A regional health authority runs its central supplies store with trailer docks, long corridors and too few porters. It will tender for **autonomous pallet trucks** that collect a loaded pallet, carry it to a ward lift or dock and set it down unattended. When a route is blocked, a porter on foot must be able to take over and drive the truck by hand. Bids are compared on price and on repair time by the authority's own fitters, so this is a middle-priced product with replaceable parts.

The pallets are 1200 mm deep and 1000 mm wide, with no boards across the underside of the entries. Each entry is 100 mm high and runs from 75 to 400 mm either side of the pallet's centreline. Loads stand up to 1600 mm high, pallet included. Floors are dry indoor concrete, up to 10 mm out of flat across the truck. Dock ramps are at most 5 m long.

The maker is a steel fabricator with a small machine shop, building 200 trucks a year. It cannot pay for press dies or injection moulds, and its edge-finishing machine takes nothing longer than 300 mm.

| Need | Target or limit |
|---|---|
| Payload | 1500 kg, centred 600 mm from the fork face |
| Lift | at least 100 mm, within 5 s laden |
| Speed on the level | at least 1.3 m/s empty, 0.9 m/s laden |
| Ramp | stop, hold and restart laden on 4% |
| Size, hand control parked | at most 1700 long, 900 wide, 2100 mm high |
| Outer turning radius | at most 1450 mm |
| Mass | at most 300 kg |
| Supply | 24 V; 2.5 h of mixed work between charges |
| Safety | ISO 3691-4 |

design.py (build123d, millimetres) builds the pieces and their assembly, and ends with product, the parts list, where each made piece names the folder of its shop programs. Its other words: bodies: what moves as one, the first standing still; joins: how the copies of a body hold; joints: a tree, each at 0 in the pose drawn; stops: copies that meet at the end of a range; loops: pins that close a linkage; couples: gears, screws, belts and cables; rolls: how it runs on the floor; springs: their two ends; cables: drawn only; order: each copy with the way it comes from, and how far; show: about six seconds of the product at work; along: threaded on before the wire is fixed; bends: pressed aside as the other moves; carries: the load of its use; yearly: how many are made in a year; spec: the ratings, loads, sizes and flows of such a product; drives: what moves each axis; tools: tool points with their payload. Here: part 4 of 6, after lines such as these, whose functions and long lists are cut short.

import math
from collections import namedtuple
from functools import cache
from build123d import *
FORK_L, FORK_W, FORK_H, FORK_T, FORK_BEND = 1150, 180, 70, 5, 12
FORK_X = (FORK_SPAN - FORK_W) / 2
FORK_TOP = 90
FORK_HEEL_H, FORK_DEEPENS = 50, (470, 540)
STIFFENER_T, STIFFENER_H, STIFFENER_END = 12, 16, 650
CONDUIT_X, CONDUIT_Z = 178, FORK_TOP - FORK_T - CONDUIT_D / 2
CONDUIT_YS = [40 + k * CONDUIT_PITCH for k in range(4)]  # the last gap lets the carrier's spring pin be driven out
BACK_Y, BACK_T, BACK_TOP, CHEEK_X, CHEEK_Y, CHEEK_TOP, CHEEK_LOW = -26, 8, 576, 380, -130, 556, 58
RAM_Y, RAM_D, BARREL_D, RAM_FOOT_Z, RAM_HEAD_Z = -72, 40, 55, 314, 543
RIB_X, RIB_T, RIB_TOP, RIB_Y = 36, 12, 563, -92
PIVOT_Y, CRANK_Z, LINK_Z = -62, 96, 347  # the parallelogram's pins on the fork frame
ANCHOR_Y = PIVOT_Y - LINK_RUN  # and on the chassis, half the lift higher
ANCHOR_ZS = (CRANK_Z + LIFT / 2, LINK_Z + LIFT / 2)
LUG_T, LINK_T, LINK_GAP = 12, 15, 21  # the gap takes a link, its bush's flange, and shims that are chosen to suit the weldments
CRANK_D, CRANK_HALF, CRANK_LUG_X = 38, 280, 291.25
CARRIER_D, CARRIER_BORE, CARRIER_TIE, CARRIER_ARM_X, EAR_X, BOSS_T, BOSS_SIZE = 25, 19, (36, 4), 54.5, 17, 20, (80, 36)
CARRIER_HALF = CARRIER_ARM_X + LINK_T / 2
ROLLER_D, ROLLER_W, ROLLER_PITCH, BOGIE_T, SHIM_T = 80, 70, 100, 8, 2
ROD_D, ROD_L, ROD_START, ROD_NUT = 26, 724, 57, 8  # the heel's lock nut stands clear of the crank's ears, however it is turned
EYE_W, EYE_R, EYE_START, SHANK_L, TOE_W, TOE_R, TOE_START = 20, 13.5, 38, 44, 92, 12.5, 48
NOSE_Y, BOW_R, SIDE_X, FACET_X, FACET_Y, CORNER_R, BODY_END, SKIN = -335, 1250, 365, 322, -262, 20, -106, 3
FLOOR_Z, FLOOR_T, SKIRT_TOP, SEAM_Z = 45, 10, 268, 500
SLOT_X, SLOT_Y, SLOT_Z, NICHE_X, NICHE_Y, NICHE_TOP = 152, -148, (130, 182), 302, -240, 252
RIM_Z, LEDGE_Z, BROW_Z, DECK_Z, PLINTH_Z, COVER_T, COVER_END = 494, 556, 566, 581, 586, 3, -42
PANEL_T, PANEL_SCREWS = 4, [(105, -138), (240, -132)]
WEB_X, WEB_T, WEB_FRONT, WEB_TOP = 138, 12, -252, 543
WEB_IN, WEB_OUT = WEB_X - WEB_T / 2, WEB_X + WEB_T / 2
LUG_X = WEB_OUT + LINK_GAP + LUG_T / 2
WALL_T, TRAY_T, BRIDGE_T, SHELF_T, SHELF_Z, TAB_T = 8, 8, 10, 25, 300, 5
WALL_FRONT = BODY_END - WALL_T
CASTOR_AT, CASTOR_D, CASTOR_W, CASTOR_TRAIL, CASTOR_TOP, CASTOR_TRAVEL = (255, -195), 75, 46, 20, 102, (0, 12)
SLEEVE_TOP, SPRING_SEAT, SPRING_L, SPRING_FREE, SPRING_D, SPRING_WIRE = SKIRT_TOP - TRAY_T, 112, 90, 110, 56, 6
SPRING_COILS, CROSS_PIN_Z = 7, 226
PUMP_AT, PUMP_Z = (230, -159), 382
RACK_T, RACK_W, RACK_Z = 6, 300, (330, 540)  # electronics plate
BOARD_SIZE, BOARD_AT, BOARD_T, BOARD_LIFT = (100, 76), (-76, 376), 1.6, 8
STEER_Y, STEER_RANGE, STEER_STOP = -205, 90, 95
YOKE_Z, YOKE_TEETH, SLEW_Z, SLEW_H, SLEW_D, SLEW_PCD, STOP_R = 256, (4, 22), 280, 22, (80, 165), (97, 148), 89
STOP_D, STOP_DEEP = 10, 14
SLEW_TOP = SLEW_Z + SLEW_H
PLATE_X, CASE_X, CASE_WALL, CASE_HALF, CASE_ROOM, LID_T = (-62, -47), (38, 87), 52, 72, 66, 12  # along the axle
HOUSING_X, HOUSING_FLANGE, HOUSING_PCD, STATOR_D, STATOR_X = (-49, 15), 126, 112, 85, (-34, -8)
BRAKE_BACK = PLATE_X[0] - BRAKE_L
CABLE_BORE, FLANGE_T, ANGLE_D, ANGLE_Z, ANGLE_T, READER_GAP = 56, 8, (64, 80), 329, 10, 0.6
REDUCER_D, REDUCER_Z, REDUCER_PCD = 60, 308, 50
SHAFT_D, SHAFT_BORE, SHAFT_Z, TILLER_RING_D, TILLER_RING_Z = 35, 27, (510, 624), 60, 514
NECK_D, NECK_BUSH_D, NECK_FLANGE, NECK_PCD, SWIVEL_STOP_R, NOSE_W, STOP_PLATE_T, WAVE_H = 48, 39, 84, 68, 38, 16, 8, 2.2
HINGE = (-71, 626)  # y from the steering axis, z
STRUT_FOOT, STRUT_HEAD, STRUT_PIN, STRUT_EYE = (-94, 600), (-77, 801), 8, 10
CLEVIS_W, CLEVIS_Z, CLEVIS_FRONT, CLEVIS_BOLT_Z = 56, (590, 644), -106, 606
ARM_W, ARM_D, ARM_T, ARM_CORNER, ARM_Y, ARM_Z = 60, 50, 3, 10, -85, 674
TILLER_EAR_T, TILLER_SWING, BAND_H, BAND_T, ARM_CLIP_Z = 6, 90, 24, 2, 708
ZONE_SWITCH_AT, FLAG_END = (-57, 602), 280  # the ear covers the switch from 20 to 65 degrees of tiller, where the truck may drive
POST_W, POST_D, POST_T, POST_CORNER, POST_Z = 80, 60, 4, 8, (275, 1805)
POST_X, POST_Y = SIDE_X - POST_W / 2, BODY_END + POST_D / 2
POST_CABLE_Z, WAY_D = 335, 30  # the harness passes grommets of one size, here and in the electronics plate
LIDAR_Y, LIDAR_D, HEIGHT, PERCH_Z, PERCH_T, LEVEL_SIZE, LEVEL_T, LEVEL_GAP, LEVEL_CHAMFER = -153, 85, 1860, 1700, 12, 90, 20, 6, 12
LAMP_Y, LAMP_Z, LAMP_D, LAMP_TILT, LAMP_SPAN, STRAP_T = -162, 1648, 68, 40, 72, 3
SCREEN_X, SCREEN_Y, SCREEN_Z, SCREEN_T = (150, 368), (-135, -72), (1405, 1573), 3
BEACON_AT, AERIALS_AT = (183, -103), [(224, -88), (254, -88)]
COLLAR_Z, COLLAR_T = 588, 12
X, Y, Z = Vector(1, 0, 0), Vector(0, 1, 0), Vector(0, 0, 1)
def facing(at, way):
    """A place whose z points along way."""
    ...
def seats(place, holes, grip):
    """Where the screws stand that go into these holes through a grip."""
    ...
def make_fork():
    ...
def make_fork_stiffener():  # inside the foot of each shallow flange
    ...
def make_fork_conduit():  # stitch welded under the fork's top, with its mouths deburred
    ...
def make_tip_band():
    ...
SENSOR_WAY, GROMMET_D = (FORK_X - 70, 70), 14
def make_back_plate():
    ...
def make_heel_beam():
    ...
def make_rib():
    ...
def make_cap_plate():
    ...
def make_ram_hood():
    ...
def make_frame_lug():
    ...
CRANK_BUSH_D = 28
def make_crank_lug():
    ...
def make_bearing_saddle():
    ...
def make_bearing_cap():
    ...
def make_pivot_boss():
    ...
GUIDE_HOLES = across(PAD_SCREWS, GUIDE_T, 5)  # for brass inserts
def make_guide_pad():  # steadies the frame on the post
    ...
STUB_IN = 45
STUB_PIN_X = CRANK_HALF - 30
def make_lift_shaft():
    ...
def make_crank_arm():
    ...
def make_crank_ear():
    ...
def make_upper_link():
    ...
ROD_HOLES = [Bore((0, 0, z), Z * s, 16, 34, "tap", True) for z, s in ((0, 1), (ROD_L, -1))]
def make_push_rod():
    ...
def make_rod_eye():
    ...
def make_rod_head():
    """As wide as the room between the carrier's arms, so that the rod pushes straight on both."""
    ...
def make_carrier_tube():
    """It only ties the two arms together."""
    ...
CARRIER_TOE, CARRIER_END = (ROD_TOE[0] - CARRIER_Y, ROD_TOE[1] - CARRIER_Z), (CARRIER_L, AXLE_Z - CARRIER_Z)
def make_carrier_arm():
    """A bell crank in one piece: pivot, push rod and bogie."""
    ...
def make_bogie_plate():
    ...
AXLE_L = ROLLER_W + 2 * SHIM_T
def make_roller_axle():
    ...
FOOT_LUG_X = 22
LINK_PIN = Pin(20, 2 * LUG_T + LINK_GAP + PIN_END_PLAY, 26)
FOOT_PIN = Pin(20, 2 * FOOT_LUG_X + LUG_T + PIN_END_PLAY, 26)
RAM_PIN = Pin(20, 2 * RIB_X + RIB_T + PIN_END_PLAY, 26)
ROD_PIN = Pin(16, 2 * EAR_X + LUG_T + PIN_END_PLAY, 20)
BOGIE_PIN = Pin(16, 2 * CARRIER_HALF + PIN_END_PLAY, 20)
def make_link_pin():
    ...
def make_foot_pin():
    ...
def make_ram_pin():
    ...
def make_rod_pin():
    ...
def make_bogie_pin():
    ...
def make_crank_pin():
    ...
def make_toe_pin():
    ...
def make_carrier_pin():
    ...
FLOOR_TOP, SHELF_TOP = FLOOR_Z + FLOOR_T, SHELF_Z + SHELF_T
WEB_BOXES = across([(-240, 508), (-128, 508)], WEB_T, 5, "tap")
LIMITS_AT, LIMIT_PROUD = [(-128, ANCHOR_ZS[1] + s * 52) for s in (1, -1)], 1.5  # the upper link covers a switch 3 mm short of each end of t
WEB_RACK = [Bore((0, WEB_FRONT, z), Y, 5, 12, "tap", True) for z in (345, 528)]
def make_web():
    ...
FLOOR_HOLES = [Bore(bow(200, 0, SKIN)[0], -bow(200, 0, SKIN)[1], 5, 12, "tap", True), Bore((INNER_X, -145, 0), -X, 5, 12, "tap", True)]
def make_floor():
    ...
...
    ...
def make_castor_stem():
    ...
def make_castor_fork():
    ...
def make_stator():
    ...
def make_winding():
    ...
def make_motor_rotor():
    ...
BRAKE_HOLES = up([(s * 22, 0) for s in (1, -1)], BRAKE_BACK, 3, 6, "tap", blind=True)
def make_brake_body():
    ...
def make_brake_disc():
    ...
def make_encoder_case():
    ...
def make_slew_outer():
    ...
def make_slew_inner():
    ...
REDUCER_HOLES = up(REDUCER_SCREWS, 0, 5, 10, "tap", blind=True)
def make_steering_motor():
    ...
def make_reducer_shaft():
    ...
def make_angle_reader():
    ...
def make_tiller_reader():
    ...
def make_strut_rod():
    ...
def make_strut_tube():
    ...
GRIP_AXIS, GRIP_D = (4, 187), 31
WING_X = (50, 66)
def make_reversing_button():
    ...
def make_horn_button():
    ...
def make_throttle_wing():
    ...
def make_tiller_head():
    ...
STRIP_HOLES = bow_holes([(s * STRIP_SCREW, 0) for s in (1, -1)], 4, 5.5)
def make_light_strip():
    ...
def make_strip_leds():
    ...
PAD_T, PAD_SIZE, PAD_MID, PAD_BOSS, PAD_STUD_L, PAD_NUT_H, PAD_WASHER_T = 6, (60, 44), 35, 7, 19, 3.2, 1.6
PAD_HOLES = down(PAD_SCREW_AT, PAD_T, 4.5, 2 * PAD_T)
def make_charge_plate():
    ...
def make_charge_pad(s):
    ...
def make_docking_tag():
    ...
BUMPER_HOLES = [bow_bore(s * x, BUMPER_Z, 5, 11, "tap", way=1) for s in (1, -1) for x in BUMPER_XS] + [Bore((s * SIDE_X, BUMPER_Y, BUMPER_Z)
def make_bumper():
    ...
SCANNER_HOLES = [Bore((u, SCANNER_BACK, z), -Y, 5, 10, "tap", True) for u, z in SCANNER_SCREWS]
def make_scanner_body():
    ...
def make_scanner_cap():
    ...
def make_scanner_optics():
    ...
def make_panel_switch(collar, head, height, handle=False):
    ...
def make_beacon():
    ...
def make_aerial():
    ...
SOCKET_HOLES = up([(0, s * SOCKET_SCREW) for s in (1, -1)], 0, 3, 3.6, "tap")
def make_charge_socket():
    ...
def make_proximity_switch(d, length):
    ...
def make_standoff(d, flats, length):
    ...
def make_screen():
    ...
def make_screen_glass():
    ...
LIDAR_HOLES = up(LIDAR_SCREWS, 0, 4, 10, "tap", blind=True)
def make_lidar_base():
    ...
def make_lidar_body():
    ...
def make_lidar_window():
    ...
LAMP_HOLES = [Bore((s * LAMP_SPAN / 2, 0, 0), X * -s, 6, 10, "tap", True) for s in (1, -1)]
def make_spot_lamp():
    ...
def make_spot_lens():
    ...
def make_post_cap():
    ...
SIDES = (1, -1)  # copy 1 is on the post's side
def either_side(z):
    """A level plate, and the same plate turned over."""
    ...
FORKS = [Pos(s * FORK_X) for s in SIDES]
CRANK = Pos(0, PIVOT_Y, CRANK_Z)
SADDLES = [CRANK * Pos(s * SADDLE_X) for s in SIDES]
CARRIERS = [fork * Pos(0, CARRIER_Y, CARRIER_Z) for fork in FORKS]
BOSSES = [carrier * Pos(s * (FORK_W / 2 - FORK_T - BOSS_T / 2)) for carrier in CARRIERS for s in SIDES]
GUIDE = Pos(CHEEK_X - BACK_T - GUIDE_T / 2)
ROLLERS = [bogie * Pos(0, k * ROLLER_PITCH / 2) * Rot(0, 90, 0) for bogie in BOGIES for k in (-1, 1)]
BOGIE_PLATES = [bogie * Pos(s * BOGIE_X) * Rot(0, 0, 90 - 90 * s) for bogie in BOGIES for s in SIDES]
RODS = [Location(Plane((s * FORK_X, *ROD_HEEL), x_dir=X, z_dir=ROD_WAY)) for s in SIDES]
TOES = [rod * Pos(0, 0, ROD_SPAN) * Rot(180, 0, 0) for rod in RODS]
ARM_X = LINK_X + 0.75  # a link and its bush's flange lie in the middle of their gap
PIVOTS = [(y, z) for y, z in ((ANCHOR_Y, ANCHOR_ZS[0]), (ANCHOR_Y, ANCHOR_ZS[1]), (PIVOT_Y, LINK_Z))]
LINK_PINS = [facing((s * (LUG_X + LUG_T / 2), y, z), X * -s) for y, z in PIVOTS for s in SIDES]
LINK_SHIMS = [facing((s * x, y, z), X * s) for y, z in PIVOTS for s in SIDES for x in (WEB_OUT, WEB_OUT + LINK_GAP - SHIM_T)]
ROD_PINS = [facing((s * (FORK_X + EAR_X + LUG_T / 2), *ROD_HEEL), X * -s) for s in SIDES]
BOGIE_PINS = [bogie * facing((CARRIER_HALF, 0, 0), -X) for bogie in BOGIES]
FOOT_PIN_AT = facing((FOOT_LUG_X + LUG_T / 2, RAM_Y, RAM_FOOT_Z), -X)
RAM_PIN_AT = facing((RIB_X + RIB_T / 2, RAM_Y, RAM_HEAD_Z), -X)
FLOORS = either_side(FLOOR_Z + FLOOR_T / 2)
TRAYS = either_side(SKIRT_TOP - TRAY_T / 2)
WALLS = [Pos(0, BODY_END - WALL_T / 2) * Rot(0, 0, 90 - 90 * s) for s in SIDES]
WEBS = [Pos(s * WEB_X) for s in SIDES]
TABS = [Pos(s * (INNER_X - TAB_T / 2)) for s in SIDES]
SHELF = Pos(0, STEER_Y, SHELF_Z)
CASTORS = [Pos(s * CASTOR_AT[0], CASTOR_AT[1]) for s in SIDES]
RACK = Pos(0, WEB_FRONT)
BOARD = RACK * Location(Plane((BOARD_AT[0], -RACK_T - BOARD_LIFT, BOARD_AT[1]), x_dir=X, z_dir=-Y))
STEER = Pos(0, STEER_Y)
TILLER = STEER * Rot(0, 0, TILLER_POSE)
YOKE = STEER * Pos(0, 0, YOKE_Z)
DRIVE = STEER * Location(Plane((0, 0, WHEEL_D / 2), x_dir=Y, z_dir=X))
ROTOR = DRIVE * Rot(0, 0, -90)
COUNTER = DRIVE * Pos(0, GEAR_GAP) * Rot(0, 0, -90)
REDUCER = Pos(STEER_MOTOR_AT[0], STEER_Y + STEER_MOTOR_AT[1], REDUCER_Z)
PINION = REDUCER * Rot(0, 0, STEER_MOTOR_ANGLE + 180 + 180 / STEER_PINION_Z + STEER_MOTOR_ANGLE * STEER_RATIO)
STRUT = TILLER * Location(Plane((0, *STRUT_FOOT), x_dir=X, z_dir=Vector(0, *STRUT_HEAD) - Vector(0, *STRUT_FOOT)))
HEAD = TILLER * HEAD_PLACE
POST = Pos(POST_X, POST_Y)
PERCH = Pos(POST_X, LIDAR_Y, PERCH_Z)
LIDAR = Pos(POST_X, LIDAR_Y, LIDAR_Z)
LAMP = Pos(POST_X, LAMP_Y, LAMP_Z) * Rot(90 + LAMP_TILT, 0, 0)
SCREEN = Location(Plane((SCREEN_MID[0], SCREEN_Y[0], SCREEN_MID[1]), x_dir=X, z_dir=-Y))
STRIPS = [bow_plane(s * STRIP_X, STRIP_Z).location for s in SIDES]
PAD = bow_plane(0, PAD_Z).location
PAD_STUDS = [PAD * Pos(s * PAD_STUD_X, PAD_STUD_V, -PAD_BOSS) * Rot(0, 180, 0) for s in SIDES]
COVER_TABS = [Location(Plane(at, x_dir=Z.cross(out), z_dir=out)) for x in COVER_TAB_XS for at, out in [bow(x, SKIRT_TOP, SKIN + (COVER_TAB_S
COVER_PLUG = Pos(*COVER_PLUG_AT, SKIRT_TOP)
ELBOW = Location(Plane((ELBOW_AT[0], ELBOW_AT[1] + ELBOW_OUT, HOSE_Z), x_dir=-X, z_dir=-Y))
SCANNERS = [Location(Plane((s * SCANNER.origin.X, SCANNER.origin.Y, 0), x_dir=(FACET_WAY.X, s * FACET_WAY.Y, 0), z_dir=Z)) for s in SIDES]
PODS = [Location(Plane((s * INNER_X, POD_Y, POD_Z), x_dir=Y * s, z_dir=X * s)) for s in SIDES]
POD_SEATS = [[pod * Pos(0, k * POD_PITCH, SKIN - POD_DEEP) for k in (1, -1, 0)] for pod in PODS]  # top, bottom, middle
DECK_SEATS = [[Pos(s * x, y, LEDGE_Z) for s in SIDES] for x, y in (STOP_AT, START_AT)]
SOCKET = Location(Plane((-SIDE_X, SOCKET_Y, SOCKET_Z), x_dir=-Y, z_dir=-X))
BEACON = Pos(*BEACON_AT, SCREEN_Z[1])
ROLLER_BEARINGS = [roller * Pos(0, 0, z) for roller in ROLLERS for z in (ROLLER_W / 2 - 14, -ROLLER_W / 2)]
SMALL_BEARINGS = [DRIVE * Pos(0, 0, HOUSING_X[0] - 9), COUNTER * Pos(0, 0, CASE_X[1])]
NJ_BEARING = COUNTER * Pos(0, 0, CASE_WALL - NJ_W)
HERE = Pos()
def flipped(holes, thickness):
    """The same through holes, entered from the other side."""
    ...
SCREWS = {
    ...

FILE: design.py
    "Post screw": ("ISO4762 M8x20", seats(POST, POST_NUT_HOLES, WALL_T + POST_T)),
    "Tray screw": ("ISO4762 M6x10", seats(TRAYS[0], TRAY_FRONT, 4) + seats(TRAYS[1], flipped(TRAY_FRONT, TRAY_T), 4)),
    "Horn screw": ("ISO4762 M5x10", seats(TRAYS[0], TRAY_HORN, 3)),
    "Plug screw": ("ISO4762 M5x10", seats(TRAYS[0], TRAY_PLUG, 3)),
    "Fuse screw": ("ISO4762 M5x10", seats(WALLS[0], WALL_FUSE, 3)),
    "Web unit screw": ("ISO4762 M5x10", seats(WEBS[0], WEB_BOXES, 3) + seats(WEBS[1], flipped(WEB_BOXES, WEB_T), 3)),
    "Plate screw": ("ISO4762 M5x14", [p for web in WEBS for p in seats(web, WEB_RACK, RACK_T)]),
    "Unit screw": ("ISO4762 M4x8", seats(RACK, RACK_UNIT_HOLES, 3)),

    "Board screw": ("ISO4762 M3x6", [BOARD * Pos(x, y, BOARD_T) for x, y in BOARD_HOLES]),
    "Bridge screw": ("ISO4762 M6x20", seats(HERE, BRIDGE_WEB, 0)),
    "Bulkhead screw": ("ISO4762 M4x20", seats(HERE, BRIDGE_WALL, 0)),
    "Skirt screw": ("ISO7380 M5x12", [p for floor in FLOORS for p in seats(floor, FLOOR_HOLES, SKIN)]),
    "Side screw": ("ISO7380 M5x8", [facing((s * SIDE_X, *spot), X * s) for spot in (SKIRT_SCREW, COVER_SIDE_SCREW) for s in SIDES]),
    "Bumper screw": ("ISO7380 M5x12", seats(HERE, BUMPER_HOLES, SKIN)),
    "Scanner screw": ("ISO7380 M5x10", [p for place in SCANNERS for p in seats(place, SCANNER_HOLES, SKIN)]),
    "Pad screw": ("ISO7380 M4x12", seats(PAD, PAD_HOLES, 0)),
    "Strip screw": ("ISO7380 M4x8", [p for place in STRIPS for p in seats(place, STRIP_HOLES, SKIN)]),
    "Socket screw": ("ISO7380 M3x6", seats(SOCKET, SOCKET_HOLES, SKIN)),
    "Top cover screw": ("ISO7380 M5x10", seats(HERE, BRIDGE_COVER, COVER_T)),
    "Panel screw": ("ISO7380 M4x12", seats(HERE, BRIDGE_PANEL, DECK_Z + PANEL_T - BRIDGE_TOP)),
    "Collar screw": ("ISO7380 M4x16", seats(POST, POST_COLLAR, COLLAR_T)),
    "Case screw": ("ISO7380 M4x8", seats(POST, POST_SCREEN, SCREEN_T)),
    "Screen screw": ("ISO7380 M3x8", seats(HERE, SCREEN_HOLES, 5)),
    "Level screw": ("ISO4762 M5x55", seats(PERCH, PERCH_LEVEL, 2 * LEVEL_T + LEVEL_GAP)),
    "Lidar screw": ("ISO4762 M4x25", seats(LIDAR, LIDAR_HOLES, LEVEL_T)),
    "Bracket screw": ("ISO7380 M5x10", seats(PERCH, PERCH_LAMP, STRAP_T)),
    "Lamp screw": ("ISO7380 M6x10", seats(LAMP, LAMP_HOLES, STRAP_T)),
}


def screws(name):
    size, places = SCREWS[name]
    return [place * make_screw(size) for place in places]


def copies(piece, places):
    return [place * piece for place in places]


def on_rack(unit):
    place = Pos(unit.x, 0, unit.z) * Rot(0, 0, 180) if unit in BACK_UNITS else Pos(unit.x, -RACK_T, unit.z)
    return RACK * place * make_rack_unit(unit)


if __name__ == "__main__":
    assembly = Compound(children=[
        *copies(make_fork(), FORKS),  # Fork
        *copies(make_tip_band(), FORKS),  # Tip band
        *copies(make_fork_stiffener(), [fork * Pos(s * (FORK_W / 2 - FORK_T - STIFFENER_T / 2), 0, FORK_TOP - FORK_HEEL_H) for fork in FORKS for s in SIDES]),  # Fork stiffener
        *copies(make_fork_conduit(), [Pos(s * CONDUIT_X, y, CONDUIT_Z) for s in SIDES for y in CONDUIT_YS]),  # Fork conduit
        make_back_plate(),  # Back plate-1
        make_heel_beam(),  # Heel beam-1
        *copies(make_rib(), [Pos(s * RIB_X) for s in SIDES]),  # Rib
        make_cap_plate(),  # Cap plate-1
        make_ram_hood(),  # Ram hood-1
        *copies(make_frame_lug(), [Pos(s * x, PIVOT_Y, LINK_Z) for s in SIDES for x in (WEB_X, LUG_X)]),  # Frame lug
        *copies(make_crank_lug(), [CRANK * Pos(s * CRANK_LUG_X) for s in SIDES]),  # Crank lug
        *copies(make_bearing_saddle(), SADDLES),  # Bearing saddle
        *copies(make_bearing_cap(), SADDLES),  # Bearing cap
        *copies(make_crank_shell(), [saddle * Rot(turn, 0, 0) for turn in (0, 180) for saddle in SADDLES]),  # Crank shell
        *copies(make_pivot_boss(), BOSSES),  # Pivot boss
        GUIDE * make_guide_pad(),  # Guide pad-1
        *copies(make_ring(4, 5, 4, -4), seats(GUIDE, GUIDE_HOLES, 0)),  # Guide insert
        *copies(make_tip_sensor(), FORKS),  # Tip sensor
        *copies(make_bush(25, CRANK_BUSH_D, 16.5, 35), [CRANK * facing((s * (CRANK_LUG_X - LINK_T / 2), 0, 0), X * -s) for s in SIDES]),  # Crank bush
        CRANK * make_lift_shaft(),  # Lift shaft-1
        *copies(make_ring(25.1, 35, SHIM_T), [CRANK * facing((s * CRANK_HALF, 0, 0), X * s) for s in SIDES]),  # Crank shim
        *copies(make_crank_arm(), [CRANK * Pos(s * ARM_X) for s in SIDES]),  # Crank arm
        *copies(make_crank_ear(), [CRANK * Pos(s * FORK_X + k * EAR_X) for s in SIDES for k in SIDES]),  # Crank ear
        *copies(make_crank_pin(), [CRANK * Pos(s * (CRANK_HALF - STUB_IN)) * Rot(0, 90 * s, 0) for s in SIDES]),  # Crank pin
        *copies(make_spring_pin(6, 36), [CRANK * Pos(s * STUB_PIN_X) for s in SIDES]),  # Crank spring pin
        *copies(make_upper_link(), [Pos(s * ARM_X, PIVOT_Y, LINK_Z) for s in SIDES]),  # Upper link
        *copies(make_bush(20, 23, 16.5, 30), [facing((s * (ARM_X - LINK_T / 2), y, z), X * -s) for y, z in PIVOTS for s in SIDES]),  # Link bush
        *copies(make_ring(20.1, 28, SHIM_T), LINK_SHIMS),  # Link shim
        *copies(make_link_pin(), LINK_PINS),  # Link pin
        *copies(make_circlip(20), [pin * Pos(0, 0, LINK_PIN.grip) for pin in LINK_PINS]),  # Link circlip
        *copies(make_push_rod(), [rod * Pos(0, 0, ROD_START) for rod in RODS]),  # Push rod
        *copies(make_rod_eye(), RODS),  # Rod eye
        *copies(make_nut(16, 24, ROD_NUT), [rod * Pos(0, 0, ROD_START - ROD_NUT) for rod in RODS]),  # Left-hand nut
        *copies(make_ring(16, 18, EYE_W, -EYE_W / 2), [rod * Rot(0, 90, 0) for rod in RODS]),  # Eye bush
        *copies(make_rod_head(), TOES),  # Rod head
        *copies(make_nut(16, 24, ROD_NUT), [rod * Pos(0, 0, ROD_START + ROD_L) for rod in RODS]),  # Rod nut
        *copies(make_toe_pin(), [toe * Pos(-CARRIER_HALF) * Rot(0, 90, 0) for toe in TOES]),  # Toe pin
        *copies(make_spring_pin(5, 24), [toe * Rot(90, 0, 0) for toe in TOES]),  # Toe spring pin
        *copies(make_rod_pin(), ROD_PINS),  # Rod pin
        *copies(make_circlip(16), [pin * Pos(0, 0, ROD_PIN.grip) for pin in ROD_PINS]),  # Rod circlip
        *copies(make_carrier_tube(), [carrier * Pos(0, *CARRIER_TIE) for carrier in CARRIERS]),  # Carrier tube
        *copies(make_carrier_arm(), [carrier * Pos(s * CARRIER_ARM_X) for carrier in CARRIERS for s in SIDES]),  # Carrier arm
        *copies(make_ring(16, 18, LINK_T, -LINK_T / 2), [carrier * facing((s * CARRIER_ARM_X, *CARRIER_TOE), X) for carrier in CARRIERS for s in SIDES]),  # Toe bush
        *copies(make_bush(20, 23, 16.5, 30), [carrier * facing((s * CARRIER_HALF, 0, 0), X * s) for carrier in CARRIERS for s in SIDES]),  # Carrier bush
        *copies(make_ring(20.1, 28, 1), [carrier * facing((s * (FORK_W / 2 - FORK_T - BOSS_T), 0, 0), X * -s) for carrier in CARRIERS for s in SIDES]),  # Carrier shim
        *copies(make_carrier_pin(), [carrier * Pos(FORK_W / 2) * Rot(0, -90, 0) for carrier in CARRIERS]),  # Carrier pin
        *copies(make_spring_pin(5, 24), [boss * Pos(0, 0, -6) for boss in BOSSES]),  # Carrier spring pin
        *copies(make_bush(16, 18, 12, 24), [plate * facing((BOGIE_T / 2, 0, 0), X) for plate in BOGIE_PLATES]),  # Bogie bush
        *copies(make_bogie_plate(), BOGIE_PLATES),  # Bogie plate
        *copies(make_bogie_pin(), BOGIE_PINS),  # Bogie pin
        *copies(make_circlip(16), [pin * Pos(0, 0, BOGIE_PIN.grip) for pin in BOGIE_PINS]),  # Bogie circlip
        *copies(make_roller_axle(), [roller * Pos(0, 0, -AXLE_L / 2) for roller in ROLLERS]),  # Roller axle
        *copies(make_ring(20.1, 28, SHIM_T), [roller * Pos(0, 0, z) for roller in ROLLERS for z in (ROLLER_W / 2, -AXLE_L / 2)]),  # Roller shim
        *copies(make_roller_core(), ROLLERS),  # Roller core
        *copies(make_tread(60, ROLLER_D, ROLLER_W), ROLLERS),  # Roller tread
        *copies(make_bearing(20, 47, 14)[0], ROLLER_BEARINGS),  # Roller bearing inner
        *copies(make_bearing(20, 47, 14)[1], ROLLER_BEARINGS),  # Roller bearing outer
        Pos(0, RAM_Y, RAM_FOOT_Z) * make_cylinder_barrel(),  # Cylinder barrel-1
        Pos(0, RAM_Y, RAM_FOOT_Z) * make_cylinder_ram(),  # Cylinder ram-1
        FOOT_PIN_AT * make_foot_pin(),  # Foot pin-1
        RAM_PIN_AT * make_ram_pin(),  # Ram pin-1
        *copies(make_circlip(20), [FOOT_PIN_AT * Pos(0, 0, FOOT_PIN.grip), RAM_PIN_AT * Pos(0, 0, RAM_PIN.grip)]),  # Cylinder circlip
        *copies(make_web(), WEBS),  # Web
        *copies(make_floor(), FLOORS),  # Floor
        *copies(make_tray(), TRAYS),  # Tray
        WALLS[0] * make_bulkhead(),  # Bulkhead-1
        WALLS[1] * make_battery_bulkhead(),  # Battery bulkhead-1
        *copies(make_side_tab(), TABS),  # Side tab
        *copies(make_link_lug(), [Pos(s * LUG_X, ANCHOR_Y, z) for z in ANCHOR_ZS for s in SIDES][:3]),  # Link lug
        Pos(-LUG_X, ANCHOR_Y, ANCHOR_ZS[1]) * make_link_wall(),  # Link wall-1
        SHELF * make_shelf(),  # Shelf-1
        *copies(make_cylinder_lug(), [Pos(s * FOOT_LUG_X) for s in SIDES]),  # Cylinder lug
        make_top_bridge(),  # Top bridge-1
        STEER * Pos(0, 0, BRIDGE_TOP) * make_tiller_housing(),  # Tiller housing-1
        *copies(make_bush(SHAFT_D, NECK_BUSH_D, 16, 47), [STEER * facing((0, 0, PLINTH_Z), Z), STEER * facing((0, 0, WEB_TOP), -Z)]),  # Steering bush
        *copies(make_spring_pin(STOP_D, 22), [Pos(h.at) * Pos(0, 0, -11.2) for h in BRIDGE_STOPS]),  # Swivel stop
        STEER * Pos(0, 0, WEB_TOP) * make_tiller_reader(),  # Tiller reader-1
        STEER * Pos(0, 0, SHELF_TOP) * make_angle_reader(),  # Angle reader-1
        *copies(make_castor_sleeve(), [castor * Pos(0, 0, SLEEVE_TOP) for castor in CASTORS]),  # Castor sleeve
        *copies(make_castor_plunger(), [castor * Pos(0, 0, CASTOR_TOP) for castor in CASTORS]),  # Castor plunger
        *copies(make_castor_spring(), [castor * Pos(0, 0, SPRING_SEAT) for castor in CASTORS]),  # Castor spring
        *copies(make_spring_pin(8, 50), [castor * Pos(0, 0, CROSS_PIN_Z) * Rot(0, 90, 0) for castor in CASTORS]),  # Castor pin
        *copies(make_castor_stem(), [castor * Pos(0, 0, CASTOR_TOP) for castor in CASTORS]),  # Castor stem
        *copies(make_castor_fork(), [castor * Pos(0, 0, CASTOR_TOP) for castor in CASTORS]),  # Castor fork
        *copies(make_tread(12.1, CASTOR_D, CASTOR_W), [castor * Pos(0, CASTOR_TRAIL, CASTOR_D / 2) * Rot(0, 90, 0) for castor in CASTORS]),  # Castor wheel
        Pos(*PUMP_AT, PUMP_Z) * make_power_unit(),  # Power unit-1
        ELBOW * make_hose_elbow(),  # Hose elbow-1
        Pos(0, RAM_Y, RAM_FOOT_Z) * facing(RAM_PORT.at, PORT_WAY) * make_burst_valve(),  # Burst valve-1
        *copies(make_hose_end(), [facing(*end) for end in HOSE_ENDS]),  # Hose end
        make_hose(),  # Hose-1
        *copies(make_proximity_switch(12, 20), [facing((WEB_OUT + LIMIT_PROUD, *at), X) for at in LIMITS_AT]),  # Lift limit switch
        *copies(make_nut(12, 18, 6), [facing((WEB_IN, *at), -X) for at in LIMITS_AT]),  # Switch nut
        make_battery(),  # Battery-1
        make_main_contactor(),  # Main contactor-1
        COVER_PLUG * make_cover_socket(),  # Cover socket-1
        COVER_PLUG * make_cover_plug(),  # Cover plug-1
        Pos(MAIN_FUSE.x, WALL_FRONT, MAIN_FUSE.z) * make_fuse_holder(MAIN_FUSE),  # Main fuse-1
        Pos(CONTROL_FUSE.x, WALL_FRONT, CONTROL_FUSE.z) * make_fuse_holder(CONTROL_FUSE),  # Control fuse-1
        Pos(312, -172.5, SKIRT_TOP) * make_horn(),  # Horn-1
        Pos(WEB_OUT, -184, 508) * make_web_unit(),  # Charge contactor-1
        Pos(-WEB_OUT, -184, 508) * Rot(0, 0, 180) * make_web_unit(),  # Network unit-1
        RACK * make_electronics_plate(),  # Electronics plate-1
        *copies(make_grommet(WAY_D), [*[RACK * facing((x, -RACK_T, z), -Y) for x, z in RACK_WAYS], facing((POST_X, WALL_FRONT, POST_CABLE_Z), -Y)]),  # Plate grommet
        on_rack(CONTROLLER),  # Controller-1
        on_rack(TRACTION_DRIVE),  # Traction drive-1
        on_rack(STEERING_DRIVE),  # Steering drive-1
        on_rack(SAFETY_CONTROLLER),  # Safety controller-1
        on_rack(CONVERTER),  # Converter-1
        BOARD * make_io_board(),  # IO board-1
        *copies(make_standoff(3, 5.5, BOARD_LIFT), [BOARD * Pos(x, y, -BOARD_LIFT) for x, y in BOARD_HOLES]),  # Board standoff
        DRIVE * make_motor_plate(),  # Motor plate-1
        DRIVE * make_cable_clamp(),  # Cable clamp-1
        DRIVE * make_motor_housing(),  # Motor housing-1
        DRIVE * make_stator(),  # Stator-1
        *copies(make_winding(), [DRIVE * Pos(0, 0, STATOR_X[1]), DRIVE * Pos(0, 0, STATOR_X[0]) * Rot(180, 0, 0)]),  # Winding
        ROTOR * make_motor_rotor(),  # Motor rotor-1
        ROTOR * make_rotor_shaft(),  # Rotor shaft-1
        *copies(make_bearing(15, 32, 9)[0], SMALL_BEARINGS),  # Bearing 6002 inner
        *copies(make_bearing(15, 32, 9)[1], SMALL_BEARINGS),  # Bearing 6002 outer
        NJ_BEARING * make_roller_race(),  # Bearing NJ202 inner-1
        NJ_BEARING * make_roller_row(),  # Bearing NJ202 outer-1
        DRIVE * make_bearing(17, 35, 10)[0],  # Bearing 6003 inner-1
        DRIVE * make_bearing(17, 35, 10)[1],  # Bearing 6003 outer-1
        DRIVE * Pos(0, 0, CASE_X[1]) * make_bearing(8, 22, 7)[0],  # Bearing 608 inner-1
        DRIVE * Pos(0, 0, CASE_X[1]) * make_bearing(8, 22, 7)[1],  # Bearing 608 outer-1
        DRIVE * make_brake_body(),  # Brake body-1
        ROTOR * make_brake_disc(),  # Brake disc-1
        ROTOR * make_key(BRAKE_KEY),  # Brake key-1
        DRIVE * make_encoder_case(),  # Encoder case-1
        ROTOR * make_ring(8, 26, 7, BRAKE_BACK - 8.2),  # Encoder disc-1
        DRIVE * make_wheel_hub(),  # Wheel hub-1
        DRIVE * make_tyre(),  # Tyre-1
        DRIVE * Pos(0, 0, -34) * make_wheel_bearing(100, 125, 13)[0],  # Bearing 61820 inner-1
        DRIVE * Pos(0, 0, -34) * make_wheel_bearing(100, 125, 13)[1],  # Bearing 61820 outer-1
        DRIVE * Pos(0, 0, CASE_X[0]) * make_wheel_bearing(40, 62, 12)[0],  # Bearing 61908 inner-1
        DRIVE * Pos(0, 0, CASE_X[0]) * make_wheel_bearing(40, 62, 12)[1],  # Bearing 61908 outer-1
        DRIVE * make_ring(15, 26, 7, 18),  # Shaft seal-1
        DRIVE * make_gear_case(),  # Gear case-1
        DRIVE * make_gear_cover(),  # Gear cover-1
        *copies(make_dowel(6, 16), [DRIVE * Pos(x, y, CASE_X[1] - DOWEL_IN) for x, y in LID_DOWELS] + [YOKE * Pos(x, y, -8) for x, y in YOKE_DOWELS]),  # Dowel
        DRIVE * make_wheel_gear(),  # Wheel gear-1
        DRIVE * make_key(HUB_KEY),  # Hub key-1
        DRIVE * Pos(0, 0, HUB_CLIP_X) * make_circlip(35),  # Hub circlip-1
        COUNTER * make_countershaft(),  # Countershaft-1
        COUNTER * make_first_gear(),  # First gear-1
        COUNTER * make_key(COUNTER_KEY),  # Counter key-1
        ROTOR * make_motor_pinion(),  # Motor pinion-1
        ROTOR * make_key(PINION_KEY),  # Pinion key-1
        YOKE * make_steering_gear(),  # Steering gear-1
        YOKE * Pos(0, -STOP_R, YOKE_TEETH[1] - STOP_DEEP + 15) * make_spring_pin(STOP_D, 30),  # Steering stop-1
        *copies(make_spring_pin(STOP_D, 40), [SHELF * Pos(*h.at[:2], 4) for h in SHELF_STOPS]),  # Shelf stop
        Pos(0, STEER_Y, SLEW_Z) * make_slew_outer(),  # Slewing ring outer-1
        STEER * Pos(0, 0, SLEW_Z) * make_slew_inner(),  # Slewing ring inner-1
        STEER * Pos(0, 0, SLEW_TOP) * make_angle_hub(),  # Angle hub-1
        STEER * make_ring(*ANGLE_D, ANGLE_T, ANGLE_Z),  # Angle ring-1
        REDUCER * make_steering_motor(),  # Steering motor-1
        PINION * make_reducer_shaft(),  # Reducer shaft-1
        PINION * Pos(0, 0, -REDUCER_Z) * make_steering_pinion(),  # Steering pinion-1
        SHELF * make_pinion_guard(),  # Pinion guard-1
        TILLER * make_steering_shaft(),  # Steering shaft-1
        TILLER * Pos(0, 0, WAVE_Z) * make_stop_plate(),  # Stop plate-1
        TILLER * Pos(0, 0, WAVE_Z) * make_friction_washer(),  # Friction washer-1
        TILLER * Pos(0, 0, SHAFT_CLIP_Z) * make_circlip(SHAFT_D),  # Shaft circlip-1
        TILLER * make_ring(SHAFT_D, TILLER_RING_D, ANGLE_T, TILLER_RING_Z),  # Tiller ring-1
        TILLER * make_clevis(),  # Clevis-1
        TILLER * Pos(0, 0, CLEVIS_Z[1]) * make_grommet(CLEVIS_WAY),  # Clevis grommet-1
        *copies(make_bush(20, 23, 11.5, 30), [TILLER * facing((s * CLEVIS_W / 2, *HINGE), X * s) for s in SIDES]),  # Tiller bush
        TILLER * facing((0, *STRUT_FOOT), X) * make_spring_pin(STRUT_PIN, 70),  # Tiller stop-1
        TILLER * facing((CLEVIS_W / 2 + 1, *ZONE_SWITCH_AT), X) * make_proximity_switch(8, 30),  # Zone switch-1
        TILLER * make_tiller_arm(),  # Tiller arm-1
        *copies(make_tiller_ear(), [TILLER * Pos(s * (ARM_W + TILLER_EAR_T) / 2, *HINGE) for s in SIDES]),  # Tiller ear
        TILLER * Pos(0, ARM_Y - ARM_D / 2, ARM_Z) * make_tiller_band(),  # Tiller band-1
        TILLER * facing((HINGE_GRIP / 2, *HINGE), -X) * make_tiller_pin(),  # Tiller pin-1
        TILLER * facing((HINGE_GRIP / 2 - HINGE_PIN_L, *HINGE), -X) * make_pin_cap(),  # Pin cap-1
        STRUT * make_strut_rod(),  # Gas spring rod-1
        STRUT * make_strut_tube(),  # Gas spring tube-1
        TILLER * facing((0, *STRUT_HEAD), X) * make_spring_pin(STRUT_PIN, ARM_W),  # Gas spring pin-1
        *copies(make_ring(8.2, 12, 21.5, STRUT_EYE / 2), [TILLER * facing((0, *STRUT_HEAD), X * s) for s in SIDES]),  # Gas spring spacer
        HEAD * make_head_nut_plate(),  # Head nut plate-1
        HEAD * make_tiller_head(),  # Tiller head-1
        HEAD * make_reversing_button(),  # Reversing button-1
        HEAD * make_horn_button(),  # Horn button-1
        *copies(make_throttle_wing(), [HEAD * Pos(s * sum(WING_X) / 2, *GRIP_AXIS) for s in SIDES]),  # Throttle wing
        make_skirt(),  # Skirt-1
        *copies(make_cover_tab(), COVER_TABS),  # Cover tab
        *copies(make_slot_floor(), either_side(SLOT_Z[0] - SKIN / 2)),  # Slot floor
        *copies(make_slot_wall(), either_side(sum(SLOT_Z) / 2)),  # Slot wall
        *copies(make_slot_roof(), either_side(SLOT_Z[1] + SKIN / 2)),  # Slot roof
        *copies(make_scanner_bracket(), SCANNERS),  # Scanner bracket
        *copies(make_scanner_body(), SCANNERS),  # Scanner body

        *copies(make_scanner_cap(), SCANNERS),  # Scanner cap
        *copies(make_scanner_optics(), [place * Pos(0, 12) for place in SCANNERS]),  # Scanner optics
        make_bumper(),  # Bumper-1
        PAD * make_charge_plate(),  # Charge plate-1
        PAD * make_charge_pad(1),  # Plus pad-1
        PAD * make_charge_pad(-1),  # Minus pad-1
        *copies(make_nut(6, 10, PAD_NUT_H), [place * Pos(0, 0, z) for z in (0, PAD_NUT_H + LUG_PALM + PAD_WASHER_T) for place in PAD_STUDS]),  # Pad nut
        *copies(make_cable_lug(), [place * Pos(0, 0, PAD_NUT_H) for place in PAD_STUDS]),  # Cable lug
        *copies(make_ring(6.4, 12, PAD_WASHER_T), [place * Pos(0, 0, PAD_NUT_H + LUG_PALM) for place in PAD_STUDS]),  # Pad washer
        PAD * Pos(0, -48) * make_docking_tag(),  # Docking tag-1
        make_front_cover(),  # Front cover-1
        *copies(make_light_strip(), STRIPS),  # Light strip
        *copies(make_strip_leds(), STRIPS),  # Strip LEDs
        *copies(make_switch_pod(), PODS),  # Switch pod
        *copies(make_panel_switch(28, 18, 9), [pod[0] for pod in POD_SEATS]),  # Key switch
        POD_SEATS[0][2] * make_panel_switch(30, 24, 22, True),  # Isolator-1
        POD_SEATS[1][2] * make_panel_switch(28, 20, 7),  # Mode button-1
        POD_SEATS[0][1] * make_panel_switch(28, 24, 6),  # Service socket-1
        POD_SEATS[1][1] * make_panel_switch(30, 26, 15),  # Brake release button-1
        SOCKET * make_charge_socket(),  # Charge socket-1
        make_top_cover(),  # Top cover-1
        *copies(make_panel_switch(38, 32, 9), DECK_SEATS[0]),  # Stop button
        *copies(make_panel_switch(30, 24, 6), DECK_SEATS[1]),  # Start button
        *copies(make_ring(22, 29, 5, -8), [*POD_SEATS[0], *POD_SEATS[1], *DECK_SEATS[0], *DECK_SEATS[1], BEACON * Pos(0, 0, 3 - SCREEN_T)]),  # Panel nut
        *copies(make_standoff(4, 7, DECK_Z - COVER_T - BRIDGE_TOP), [Pos(h.at) for h in BRIDGE_PANEL]),  # Deck standoff
        *copies(make_deck_panel(), either_side(DECK_Z + PANEL_T / 2)),  # Deck panel
        POST * make_post(),  # Post-1
        POST * make_post_nut_plate(),  # Post nut plate-1
        *copies(make_grommet(GROMMET_D), [facing((s * SENSOR_WAY[0], BACK_Y, SENSOR_WAY[1]), Y) for s in SIDES] + seats(POST, POST_GROMMETS, 0)),  # Grommet
        Pos(POST_X, BODY_END, COLLAR_Z) * make_post_collar(),  # Post collar-1
        POST * Pos(0, 0, POST_Z[1]) * make_post_cap(),  # Post cap-1
        PERCH * make_lidar_shelf(),  # Lidar shelf-1
        *copies(make_level_plate(), [PERCH * Pos(0, 0, PERCH_T), LIDAR * Pos(0, 0, -LEVEL_T)]),  # Level plate
        *copies(make_ring(5.5, 14, LEVEL_GAP), [PERCH * Pos(x, y, PERCH_T + LEVEL_T) for x, y in LEVEL_SCREWS]),  # Level pad
        LIDAR * make_lidar_base(),  # Lidar base-1
        LIDAR * make_lidar_body(),  # Lidar body-1
        LIDAR * make_lidar_window(),  # Lidar window-1
        Pos(POST_X, LAMP_Y, LAMP_Z) * make_lamp_bracket(),  # Lamp bracket-1
        LAMP * make_spot_lamp(),  # Spot lamp-1
        LAMP * make_spot_lens(),  # Spot lens-1
        make_screen_case(),  # Screen case-1
        make_screen_back(),  # Screen back-1
        SCREEN * make_screen(),  # Screen-1
        SCREEN * make_screen_glass(),  # Screen glass-1
        BEACON * make_beacon(),  # Beacon-1
        *copies(make_aerial(), [Pos(x, y, SCREEN_Z[1]) for x, y in AERIALS_AT]),  # Aerial
        *copies(make_nut(6, 10, 3), [Pos(x, y, SCREEN_Z[1] - SCREEN_T - 3) for x, y in AERIALS_AT]),  # Aerial nut
        *screws("Tip screw"),  # Tip screw
        *screws("Guide screw"),  # Guide screw
        *screws("Hood screw"),  # Hood screw
        *screws("Axle screw"),  # Axle screw
        *screws("Housing screw"),  # Housing screw
        *screws("Brake screw"),  # Brake screw
        *screws("Encoder screw"),  # Encoder screw
        *screws("Gear cover screw"),  # Gear cover screw
        *screws("Yoke screw"),  # Yoke screw
        *screws("Inner ring screw"),  # Inner ring screw
        *screws("Outer ring screw"),  # Outer ring screw
        *screws("Reducer screw"),  # Reducer screw
        *screws("Pinion screw"),  # Pinion screw
        *screws("Guard screw"),  # Guard screw
        *screws("Reader screw"),  # Reader screw
        *screws("Clevis screw"),  # Clevis screw
        *screws("Pin cap screw"),  # Pin cap screw
        *screws("Head screw"),  # Head screw
        *screws("Sleeve screw"),  # Sleeve screw
        *screws("Pump screw"),  # Pump screw
        *screws("Post screw"),  # Post screw
        *screws("Tray screw"),  # Tray screw
        *screws("Horn screw"),  # Horn screw
        *screws("Fuse screw"),  # Fuse screw
        *screws("Web unit screw"),  # Web unit screw
        *screws("Plate screw"),  # Plate screw
        *screws("Unit screw"),  # Unit screw
        *screws("Board screw"),  # Board screw
        *screws("Bridge screw"),  # Bridge screw
        *screws("Bulkhead screw"),  # Bulkhead screw
        *screws("Skirt screw"),  # Skirt screw
        *screws("Side screw"),  # Side screw
        *screws("Bumper screw"),  # Bumper screw
        *screws("Scanner screw"),  # Scanner screw
        *screws("Pad screw"),  # Pad screw
        *screws("Strip screw"),  # Strip screw
        *screws("Socket screw"),  # Socket screw
        *screws("Top cover screw"),  # Top cover screw
        *screws("Panel screw"),  # Panel screw
        *screws("Collar screw"),  # Collar screw
        *screws("Case screw"),  # Case screw
        *screws("Screen screw"),  # Screen screw
        *screws("Level screw"),  # Level screw
        *screws("Lidar screw"),  # Lidar screw
        *screws("Bracket screw"),  # Bracket screw
        *screws("Lamp screw"),  # Lamp screw
        *screws("Cap screw"),  # Cap screw
        *screws("Tyre screw"),  # Tyre screw
        *screws("Clamp screw"),  # Clamp screw
        *screws("Tiller reader screw"),  # Tiller reader screw
        *screws("Neck screw"),  # Neck screw
        *screws("Clip screw"),  # Clip screw
        *screws("Plug screw"),  # Plug screw
    ])


# ================================================================ product
STEEL, ALLOY, GEAR_STEEL, LIGHT = "structural steel S355", "alloy steel 42CrMo4", "steel C45", "aluminium 6061-T6"
GREY, BLACK, ZINC = "#3f4550 paint", "black paint", "zinc steel"
GREY_PLASTIC, DARK, YELLOW, RED, ORANGE = "#3f4550 plastic", "black plastic", "#f0b400 plastic", "#c8281e plastic", "#e2591e plastic"


def made(names, material, finish, **more):
    return {name: {"folder": name.lower().replace(" ", "_"), "material": material, "finish": finish, **more} for name in names.split(", ")}


def sold(name, finish, grams, **more):
    return {"bought": name, "finish": finish, "grams": grams, **more}


def nos(name, *numbers):
    return [f"{name}-{k}" for k in numbers]


def upto(name, count):
    return nos(name, *range(1, count + 1))


def ones(names):
    return [f"{name}-1" for name in names.split(", ")]


def every(*names):
    return [copy for name in names for copy in upto(name, len(SCREWS[name][1]))]


def pair(name, k):
    """The two copies that belong to the k-th fork, rod or roller."""
    return nos(name, 2 * k - 1, 2 * k)


def four(name, k):
    return nos(name, *range(4 * k - 3, 4 * k + 1))


def xyz(v):
    return [round(c, 4) for c in Vector(v)]


def spot(place, x=0, y=0, z=0):
    return xyz((place * Pos(x, y, z)).position)


def way(place, local=Z):
    return xyz((place * Pos(local)).position - place.position)


def joined(kind, firsts, seconds):
    """Joins copy by copy; a shorter list is shared out evenly."""
    count = max(len(firsts), len(seconds))
    return [[firsts[k * len(firsts) // count], seconds[k * len(seconds) // count], kind] for k in range(count)]


def hinge(name, on, moves, at, axis=X, **more):
    return {"name": name, "type": "hinge", "on": on, "moves": moves, "at": xyz(at), "axis": xyz(axis), **more}


def slide(name, on, moves, at, axis, span, **more):
    return {**hinge(name, on, moves, at, axis, range=list(span), **more), "type": "slide"}


def loop(first, second, at, axis=X):
    return {"between": [first, second], "at": xyz(at), "axis": xyz(axis)}


def put(names, source=None, travel=0, then=None):
    names = [names] if isinstance(names, str) else names
    if then:
        return [{"put": names, "path": [xyz(Vector(source) * travel), xyz(then)]}]
    return [{"put": names, "from": xyz(source), "travel": travel} if travel else {"put": names}]


def put_sides(names, travel, source=X):
    """A pair of copies, the first from the source's side and the second from the other."""
    return put(names[0], source, travel) + put(names[1], -Vector(source), travel)


def put_along(names, places, travel, local=Z):
    return [step for name, place in zip(names, places) for step in put(name, way(place, local), travel)]


def fasten(name, *numbers, then=None):
    size, places = SCREWS[name]
    ways = {}
    for k in numbers or range(1, len(places) + 1):
        ways.setdefault(tuple(way(places[k - 1])), []).append(f"{name}-{k}")
    return [step for source, names in ways.items() for step in put(names, source, int(size.split("x")[1]) + 1, then)]


def group(name, *steps):
    return [{"group": name, "steps": sum(steps, [])}]


def lead(d, finish, *runs):
    """A cable through runs of (body, place, points)."""
    points = [(body, (place * Pos(*p)).position) for body, place, run in runs for p in run]
    ways = [(after - before).normalized() for (_, before), (_, after) in zip(points[:1] + points, points[1:] + points[-1:])]
    return {"d": d, "finish": finish, "through": [[body, xyz(p), xyz(on)] for (body, p), on in zip(points, ways)]}


def fixed(*points):
    return "chassis", HERE, points


def steered(*points):
    return "steering", STEER, points


AXLE, TILT = Vector(way(DRIVE)), Vector(way(TILLER, X))
HANDS = {1: "right", 2: "left"}
SWITCH_THREAD = stud(22, 1.5, 0, -12)
MOTOR, BRAKE = "frameless servo motor 85 x 26, bore 51, 2.7 N m, 7.5 N m peak, 3000 rpm, 24 V 850 W winding", "spring-applied brake with hand-release screws and encoder holes, 8 N m, 24 V 25 W, bore 14"
ENCODER, SLEW = "two-channel safety kit encoder 2500 lines, bore 8, 5 V", "crossed roller slewing bearing, bore 80, outside 165, 22 high, through holes, 50 kN"
GEARMOTOR = "servo motor 24 V 200 W with encoder and planetary reducer 40:1, keyed shaft 16"
ANGLE, TILLER_ANGLE = [f"two-channel absolute magnetic ring encoder, bore {d}, 24 V" for d in (ANGLE_D[0], SHAFT_D)]
CYLINDER, POWER_UNIT = "hydraulic ram cylinder, single-acting, 40 x 120 stroke, 200 bar", "hydraulic power unit 24 V 0.8 kW, 2.1 l/min, 160 bar, with contactor, relief and lowering valves"
HOSE, COVER_CONNECTOR = "hydraulic hose assembly DN6, 2 x G 1/4 swivel, 250 mm, 400 bar", "keyed, touch-proof hybrid connector, 2 x 125 A and 24 x 10 A"
ROLLER, CASTOR = "polyurethane load roller 80 x 70, for 6204 bearings", "swivel castor 75 x 46, polyurethane, stem M12, 400 kg"
GAS_SPRING, TILLER_HEAD = "gas spring with eyes 8/18, stroke 60, length 205, 700 N", "tiller head with throttle, lift keys, horn and reversing switch, 24 V CAN"
SCANNER_UNIT, LIDAR_UNIT = "safety laser scanner 270 deg with switchable protective and warning fields, 24 V 4 W", "navigation lidar 360 deg, 24 V 10 W"
CHARGE_PLATE, STRIP_UNIT = "charging contact plate, two poles, 60 A", "LED signal lamp, blue, 24 V 3 W"
SPOT_UNIT, SCREEN_UNIT = "blue LED warning spot 24 V 6 W", "7 inch touch panel, 24 V 8 W"

PIECES = {
    **made("Fork, Tip band, Back plate, Heel beam, Fork stiffener, Rib, Cap plate, Frame lug, Crank lug, Bearing saddle, Pivot boss, Skirt, Cover tab, Post, Post nut plate, Post collar, Lidar shelf, Tiller arm, Tiller ear, Tiller band, Head nut plate", STEEL, GREY),
    **made("Web, Floor, Tray, Bulkhead, Battery bulkhead, Side tab, Link lug, Link wall, Shelf, Cylinder lug, Top bridge, Screen case, Screen back", STEEL, GREY),
    **made("Crank arm, Crank ear, Upper link, Carrier arm, Carrier tube, Lamp bracket", STEEL, BLACK),
    **made("Lift shaft", ALLOY, BLACK),
    **made("Bogie plate, Bearing cap, Motor plate, Tiller housing, Steering shaft, Stop plate, Pin cap", STEEL, ZINC),
    **made("Push rod", STEEL, ZINC, threads=[{**thread, **hand} for thread, hand in zip(threads(ROD_HOLES), ({"left": True}, {}))]),
    **made("Rod eye", ALLOY, ZINC, threads=[{**stud(16, 2, EYE_START + 4, EYE_START + SHANK_L)[0], "left": True}]),
    **made("Rod head", ALLOY, ZINC, threads=stud(16, 2, TOE_START + 4, TOE_START + SHANK_L)),
    **made("Link pin, Foot pin, Ram pin, Rod pin, Toe pin, Bogie pin, Crank pin, Carrier pin, Tiller pin", ALLOY, ZINC),
    **made("Roller axle, Castor plunger, Rotor shaft, Countershaft, Wheel gear, First gear, Motor pinion, Steering pinion, Steering gear", GEAR_STEEL, "steel"),
    **made("Wheel hub, Castor sleeve", "cast iron", "cast iron"),
    **made("Motor housing, Gear case, Gear cover, Angle hub, Electronics plate, Level plate", LIGHT, "aluminium"),
    **made("Clevis", LIGHT, BLACK),
    **made("Castor spring", "spring steel", "blackened steel"),
    **made("Guide pad", "acetal (POM)", DARK),
    **made("Slot floor, Slot wall, Slot roof, Scanner bracket", STEEL, GREY),
    **made("Switch pod, Pinion guard, Cable clamp", "PA12", DARK),
    **made("Ram hood", "PA12", GREY_PLASTIC),
    **made("Front cover, Top cover", "ABS", GREY_PLASTIC),
    **made("Deck panel", "ABS", ORANGE),
    **made("IO board", "FR4", "green"),
    **made("Fork conduit", STEEL, GREY),
    **{name: {"bought": size} for name, (size, _) in SCREWS.items()},
    "Rod nut": {"bought": "ISO4035 M16"},
    "Left-hand nut": sold("thin hexagon nut M16, left-hand thread", ZINC, 18, threads=[{**stud(16, 2, 0, ROD_NUT, False)[0], "left": True}]),
    "Aerial nut": {"bought": "ISO4035 M6"},
    "Pad nut": {"bought": "ISO4035 M6"},
    "Pad washer": {"bought": "ISO7089 M6"},
    "Cable lug": sold("tubular cable lug 10 mm2, M6", "tin", 4, material="copper"),
    "Dowel": {"bought": "ISO2338 6x16"},
    "Guide insert": {"bought": "INSERT M4x4"},
    "Switch nut": {"bought": "ISO4035 M12x1"},
    **{f"{name} {ring}": {"bought": f"BEARING {size}"} for name, size in (("Roller bearing", 6204), ("Bearing 6002", 6002), ("Bearing 6003", 6003), ("Bearing 608", 608)) for ring in ("inner", "outer")},
    **{f"Bearing 61820 {ring}": sold("sealed ball bearing 61820 C3, 100 x 125 x 13, 18.3 kN", "ground steel", g) for ring, g in (("inner", 127), ("outer", 180))},
    **{f"Bearing 61908 {ring}": sold("sealed ball bearing 61908, 40 x 62 x 12", "ground steel", g) for ring, g in (("inner", 40), ("outer", 72))},
    **{f"Bearing NJ202 {ring}": sold("separable cylindrical roller bearing NJ 202, 15 x 35 x 11, 12.5 kN", "ground steel", g) for ring, g in (("inner", 12), ("outer", 36))},
    "Slewing ring outer": sold(SLEW, "ground steel", 1480),
    "Slewing ring inner": sold(SLEW, "ground steel", 1120),
    "Crank bush": sold("flanged composite bush 25 x 28 x 16.5, flange 35", "tin-plated steel", 20),
    **{name: sold("flanged composite bush 20 x 23 x 16.5, flange 30", "tin-plated steel", 16) for name in ("Link bush", "Carrier bush")},
    "Tiller bush": sold("flanged composite bush 20 x 23 x 11.5, flange 30", "tin-plated steel", 12),
    "Bogie bush": sold("flanged composite bush 16 x 18 x 12, flange 24", "tin-plated steel", 6),
    "Steering bush": sold("flanged composite bush 35 x 39 x 16, flange 47", "tin-plated steel", 36),
    "Eye bush": sold("plain bush, steel with PTFE lining, bore 16, outside 18, 20 long", "tin-plated steel", 8),
    "Toe bush": sold("plain bush, steel with PTFE lining, bore 16, outside 18, 15 long", "tin-plated steel", 6),
    "Crank shell": sold("half shell, steel with PTFE lining, bore 38, outside 42, 20 long", "tin-plated steel", 19),
    **{name: sold("shaft circlip DIN 471 20 x 1.2, groove 19 x 1.3", "blackened steel", 1.3, material="spring steel") for name in ("Link circlip", "Cylinder circlip")},
    **{name: sold("shaft circlip DIN 471 16 x 1, groove 15.2 x 1.1", "blackened steel", 0.7, material="spring steel") for name in ("Rod circlip", "Bogie circlip")},
    **{name: sold("shaft circlip DIN 471 35 x 1.5, groove 33 x 1.6", "blackened steel", 4, material="spring steel") for name in ("Hub circlip", "Shaft circlip")},
    "Friction washer": sold("wave spring washer 36 x 46 x 0.6, for 35 mm shaft, 120 N", "steel", 3, material="spring steel", flexible=True),
    **{name: sold(f"slotted spring pin ISO 8752 {size}, heavy duty", "blackened steel", g, material="spring steel")
       for name, size, g in (("Crank spring pin", "6 x 36", 5), ("Carrier spring pin", "5 x 24", 2.2), ("Toe spring pin", "5 x 24", 2.2), ("Castor pin", "8 x 50", 12), ("Gas spring pin", "8 x 60", 14),
                             ("Tiller stop", "8 x 70", 17), ("Steering stop", "10 x 30", 11), ("Shelf stop", "10 x 40", 15), ("Swivel stop", "10 x 22", 8))},
    **{name: sold(f"key {key.width} x {key.height} x {key.length} to DIN 6885 A", "steel", g)
       for name, key, g in (("Brake key", BRAKE_KEY, 3), ("Hub key", HUB_KEY, 10), ("Counter key", COUNTER_KEY, 2), ("Pinion key", PINION_KEY, 0.5))},
    "Gas spring spacer": sold("spacer sleeve 8.2 x 12 x 21.5, steel", ZINC, 10),
    **{name: sold("support washer 20 x 28 x 2, steel, DIN 988", "steel", 5) for name in ("Roller shim", "Link shim")},
    "Crank shim": sold("support washer 25 x 35 x 2, steel, DIN 988", "steel", 7),
    "Carrier shim": sold("shim ring 20 x 28 x 1, steel, DIN 988", "steel", 2.4),
    "Shaft seal": sold("NBR lip seal for a 15 shaft, 26 x 7", "black rubber", 5.5, material="rubber"),
    **{name: sold(f"push-in cable grommet for a {d} mm hole, EPDM", "black rubber", g, material="rubber") for name, d, g in (("Grommet", GROMMET_D, 0.9), ("Clevis grommet", CLEVIS_WAY, 1.5), ("Plate grommet", WAY_D, 2.1))},
    "Level pad": sold("rubber washer 5.5 x 14 x 6", "black rubber", 1, material="rubber"),
    "Panel nut": sold("panel ring nut M22x1.5", DARK, 2, threads=stud(22, 1.5, -8, -3, False)),
    "Board standoff": sold("male-female hexagon standoff M3 x 8 + 6, brass", "brass", 1.8, threads=stud(3, 0.5, 0, -6) + stud(3, 0.5, BOARD_LIFT, BOARD_LIFT - 6, False)),
    "Deck standoff": sold("male-female hexagon standoff M4 x 25 + 8, steel", ZINC, 8, threads=stud(4, 0.7, 0, -8) + stud(4, 0.7, 25, 19, False)),
    "Post cap": sold("tube plug 80 x 60", DARK, 30),
    "Roller core": sold(ROLLER, "steel", 870),
    "Roller tread": sold(ROLLER, YELLOW, 185),
    "Tyre": sold("bolt-on polyurethane tyre 210 x 70 on a steel ring, bore 180", "#26262a plastic", 2200),
    "Castor stem": sold(CASTOR, ZINC, 250, threads=stud(12, 1.75, 0, 20)),
    "Castor fork": sold(CASTOR, ZINC, 380),
    "Castor wheel": sold(CASTOR, "#26262a plastic", 520),
    "Stator": sold(MOTOR, "steel", 329),
    "Winding": sold(MOTOR, "copper", 92),
    "Motor rotor": sold(MOTOR, "nickel", 212),
    "Brake body": sold(BRAKE, ZINC, 1356, threads=threads(BRAKE_HOLES)),
    "Brake disc": sold(BRAKE, DARK, 144),
    "Encoder case": sold(ENCODER, DARK, 25),
    "Encoder disc": sold(ENCODER, "aluminium", 8),
    "Steering motor": sold(GEARMOTOR, BLACK, 2300, threads=threads(REDUCER_HOLES)),
    "Reducer shaft": sold(GEARMOTOR, "steel", 140),
    "Angle reader": sold(ANGLE, DARK, 45),
    "Angle ring": sold(ANGLE, "steel", 135),
    "Tiller reader": sold(TILLER_ANGLE, DARK, 45),
    "Tiller ring": sold(TILLER_ANGLE, "steel", 140),
    "Cylinder barrel": sold(CYLINDER, BLACK, 2100, threads=threads([RAM_PORT])),
    "Cylinder ram": sold(CYLINDER, "chrome", 1930),
    "Power unit": sold(POWER_UNIT, BLACK, 6400, threads=threads([*PUMP_HOLES, PUMP_PORT])),
    "Hose elbow": sold("adjustable male elbow, 2 x G 1/4, 400 bar", ZINC, 70,
                       threads=[*stud(G14, G14_PITCH, 0, -STUD_L), {"male": True, "d": G14, "pitch": G14_PITCH, "from": (12, 0, ELBOW_OUT), "to": (FITTING_L, 0, ELBOW_OUT)}]),
    "Burst valve": sold("hose burst valve in a male adapter, 2 x G 1/4, 350 bar", ZINC, 45, threads=stud(G14, G14_PITCH, 0, -STUD_L) + stud(G14, G14_PITCH, 12, FITTING_L)),
    "Hose end": sold(HOSE, ZINC, 77, threads=stud(G14, G14_PITCH, 0, NUT_IN, False)),
    "Hose": sold(HOSE, "black rubber", 70, material="rubber with wire braid", flexible=True),
    "Gas spring tube": sold(GAS_SPRING, BLACK, 85),
    "Gas spring rod": sold(GAS_SPRING, "chrome", 58),
    "Tiller head": sold(TILLER_HEAD, DARK, 1500),
    "Reversing button": sold(TILLER_HEAD, RED, 70),
    "Horn button": sold(TILLER_HEAD, ORANGE, 15),
    "Throttle wing": sold(TILLER_HEAD, ORANGE, 30),
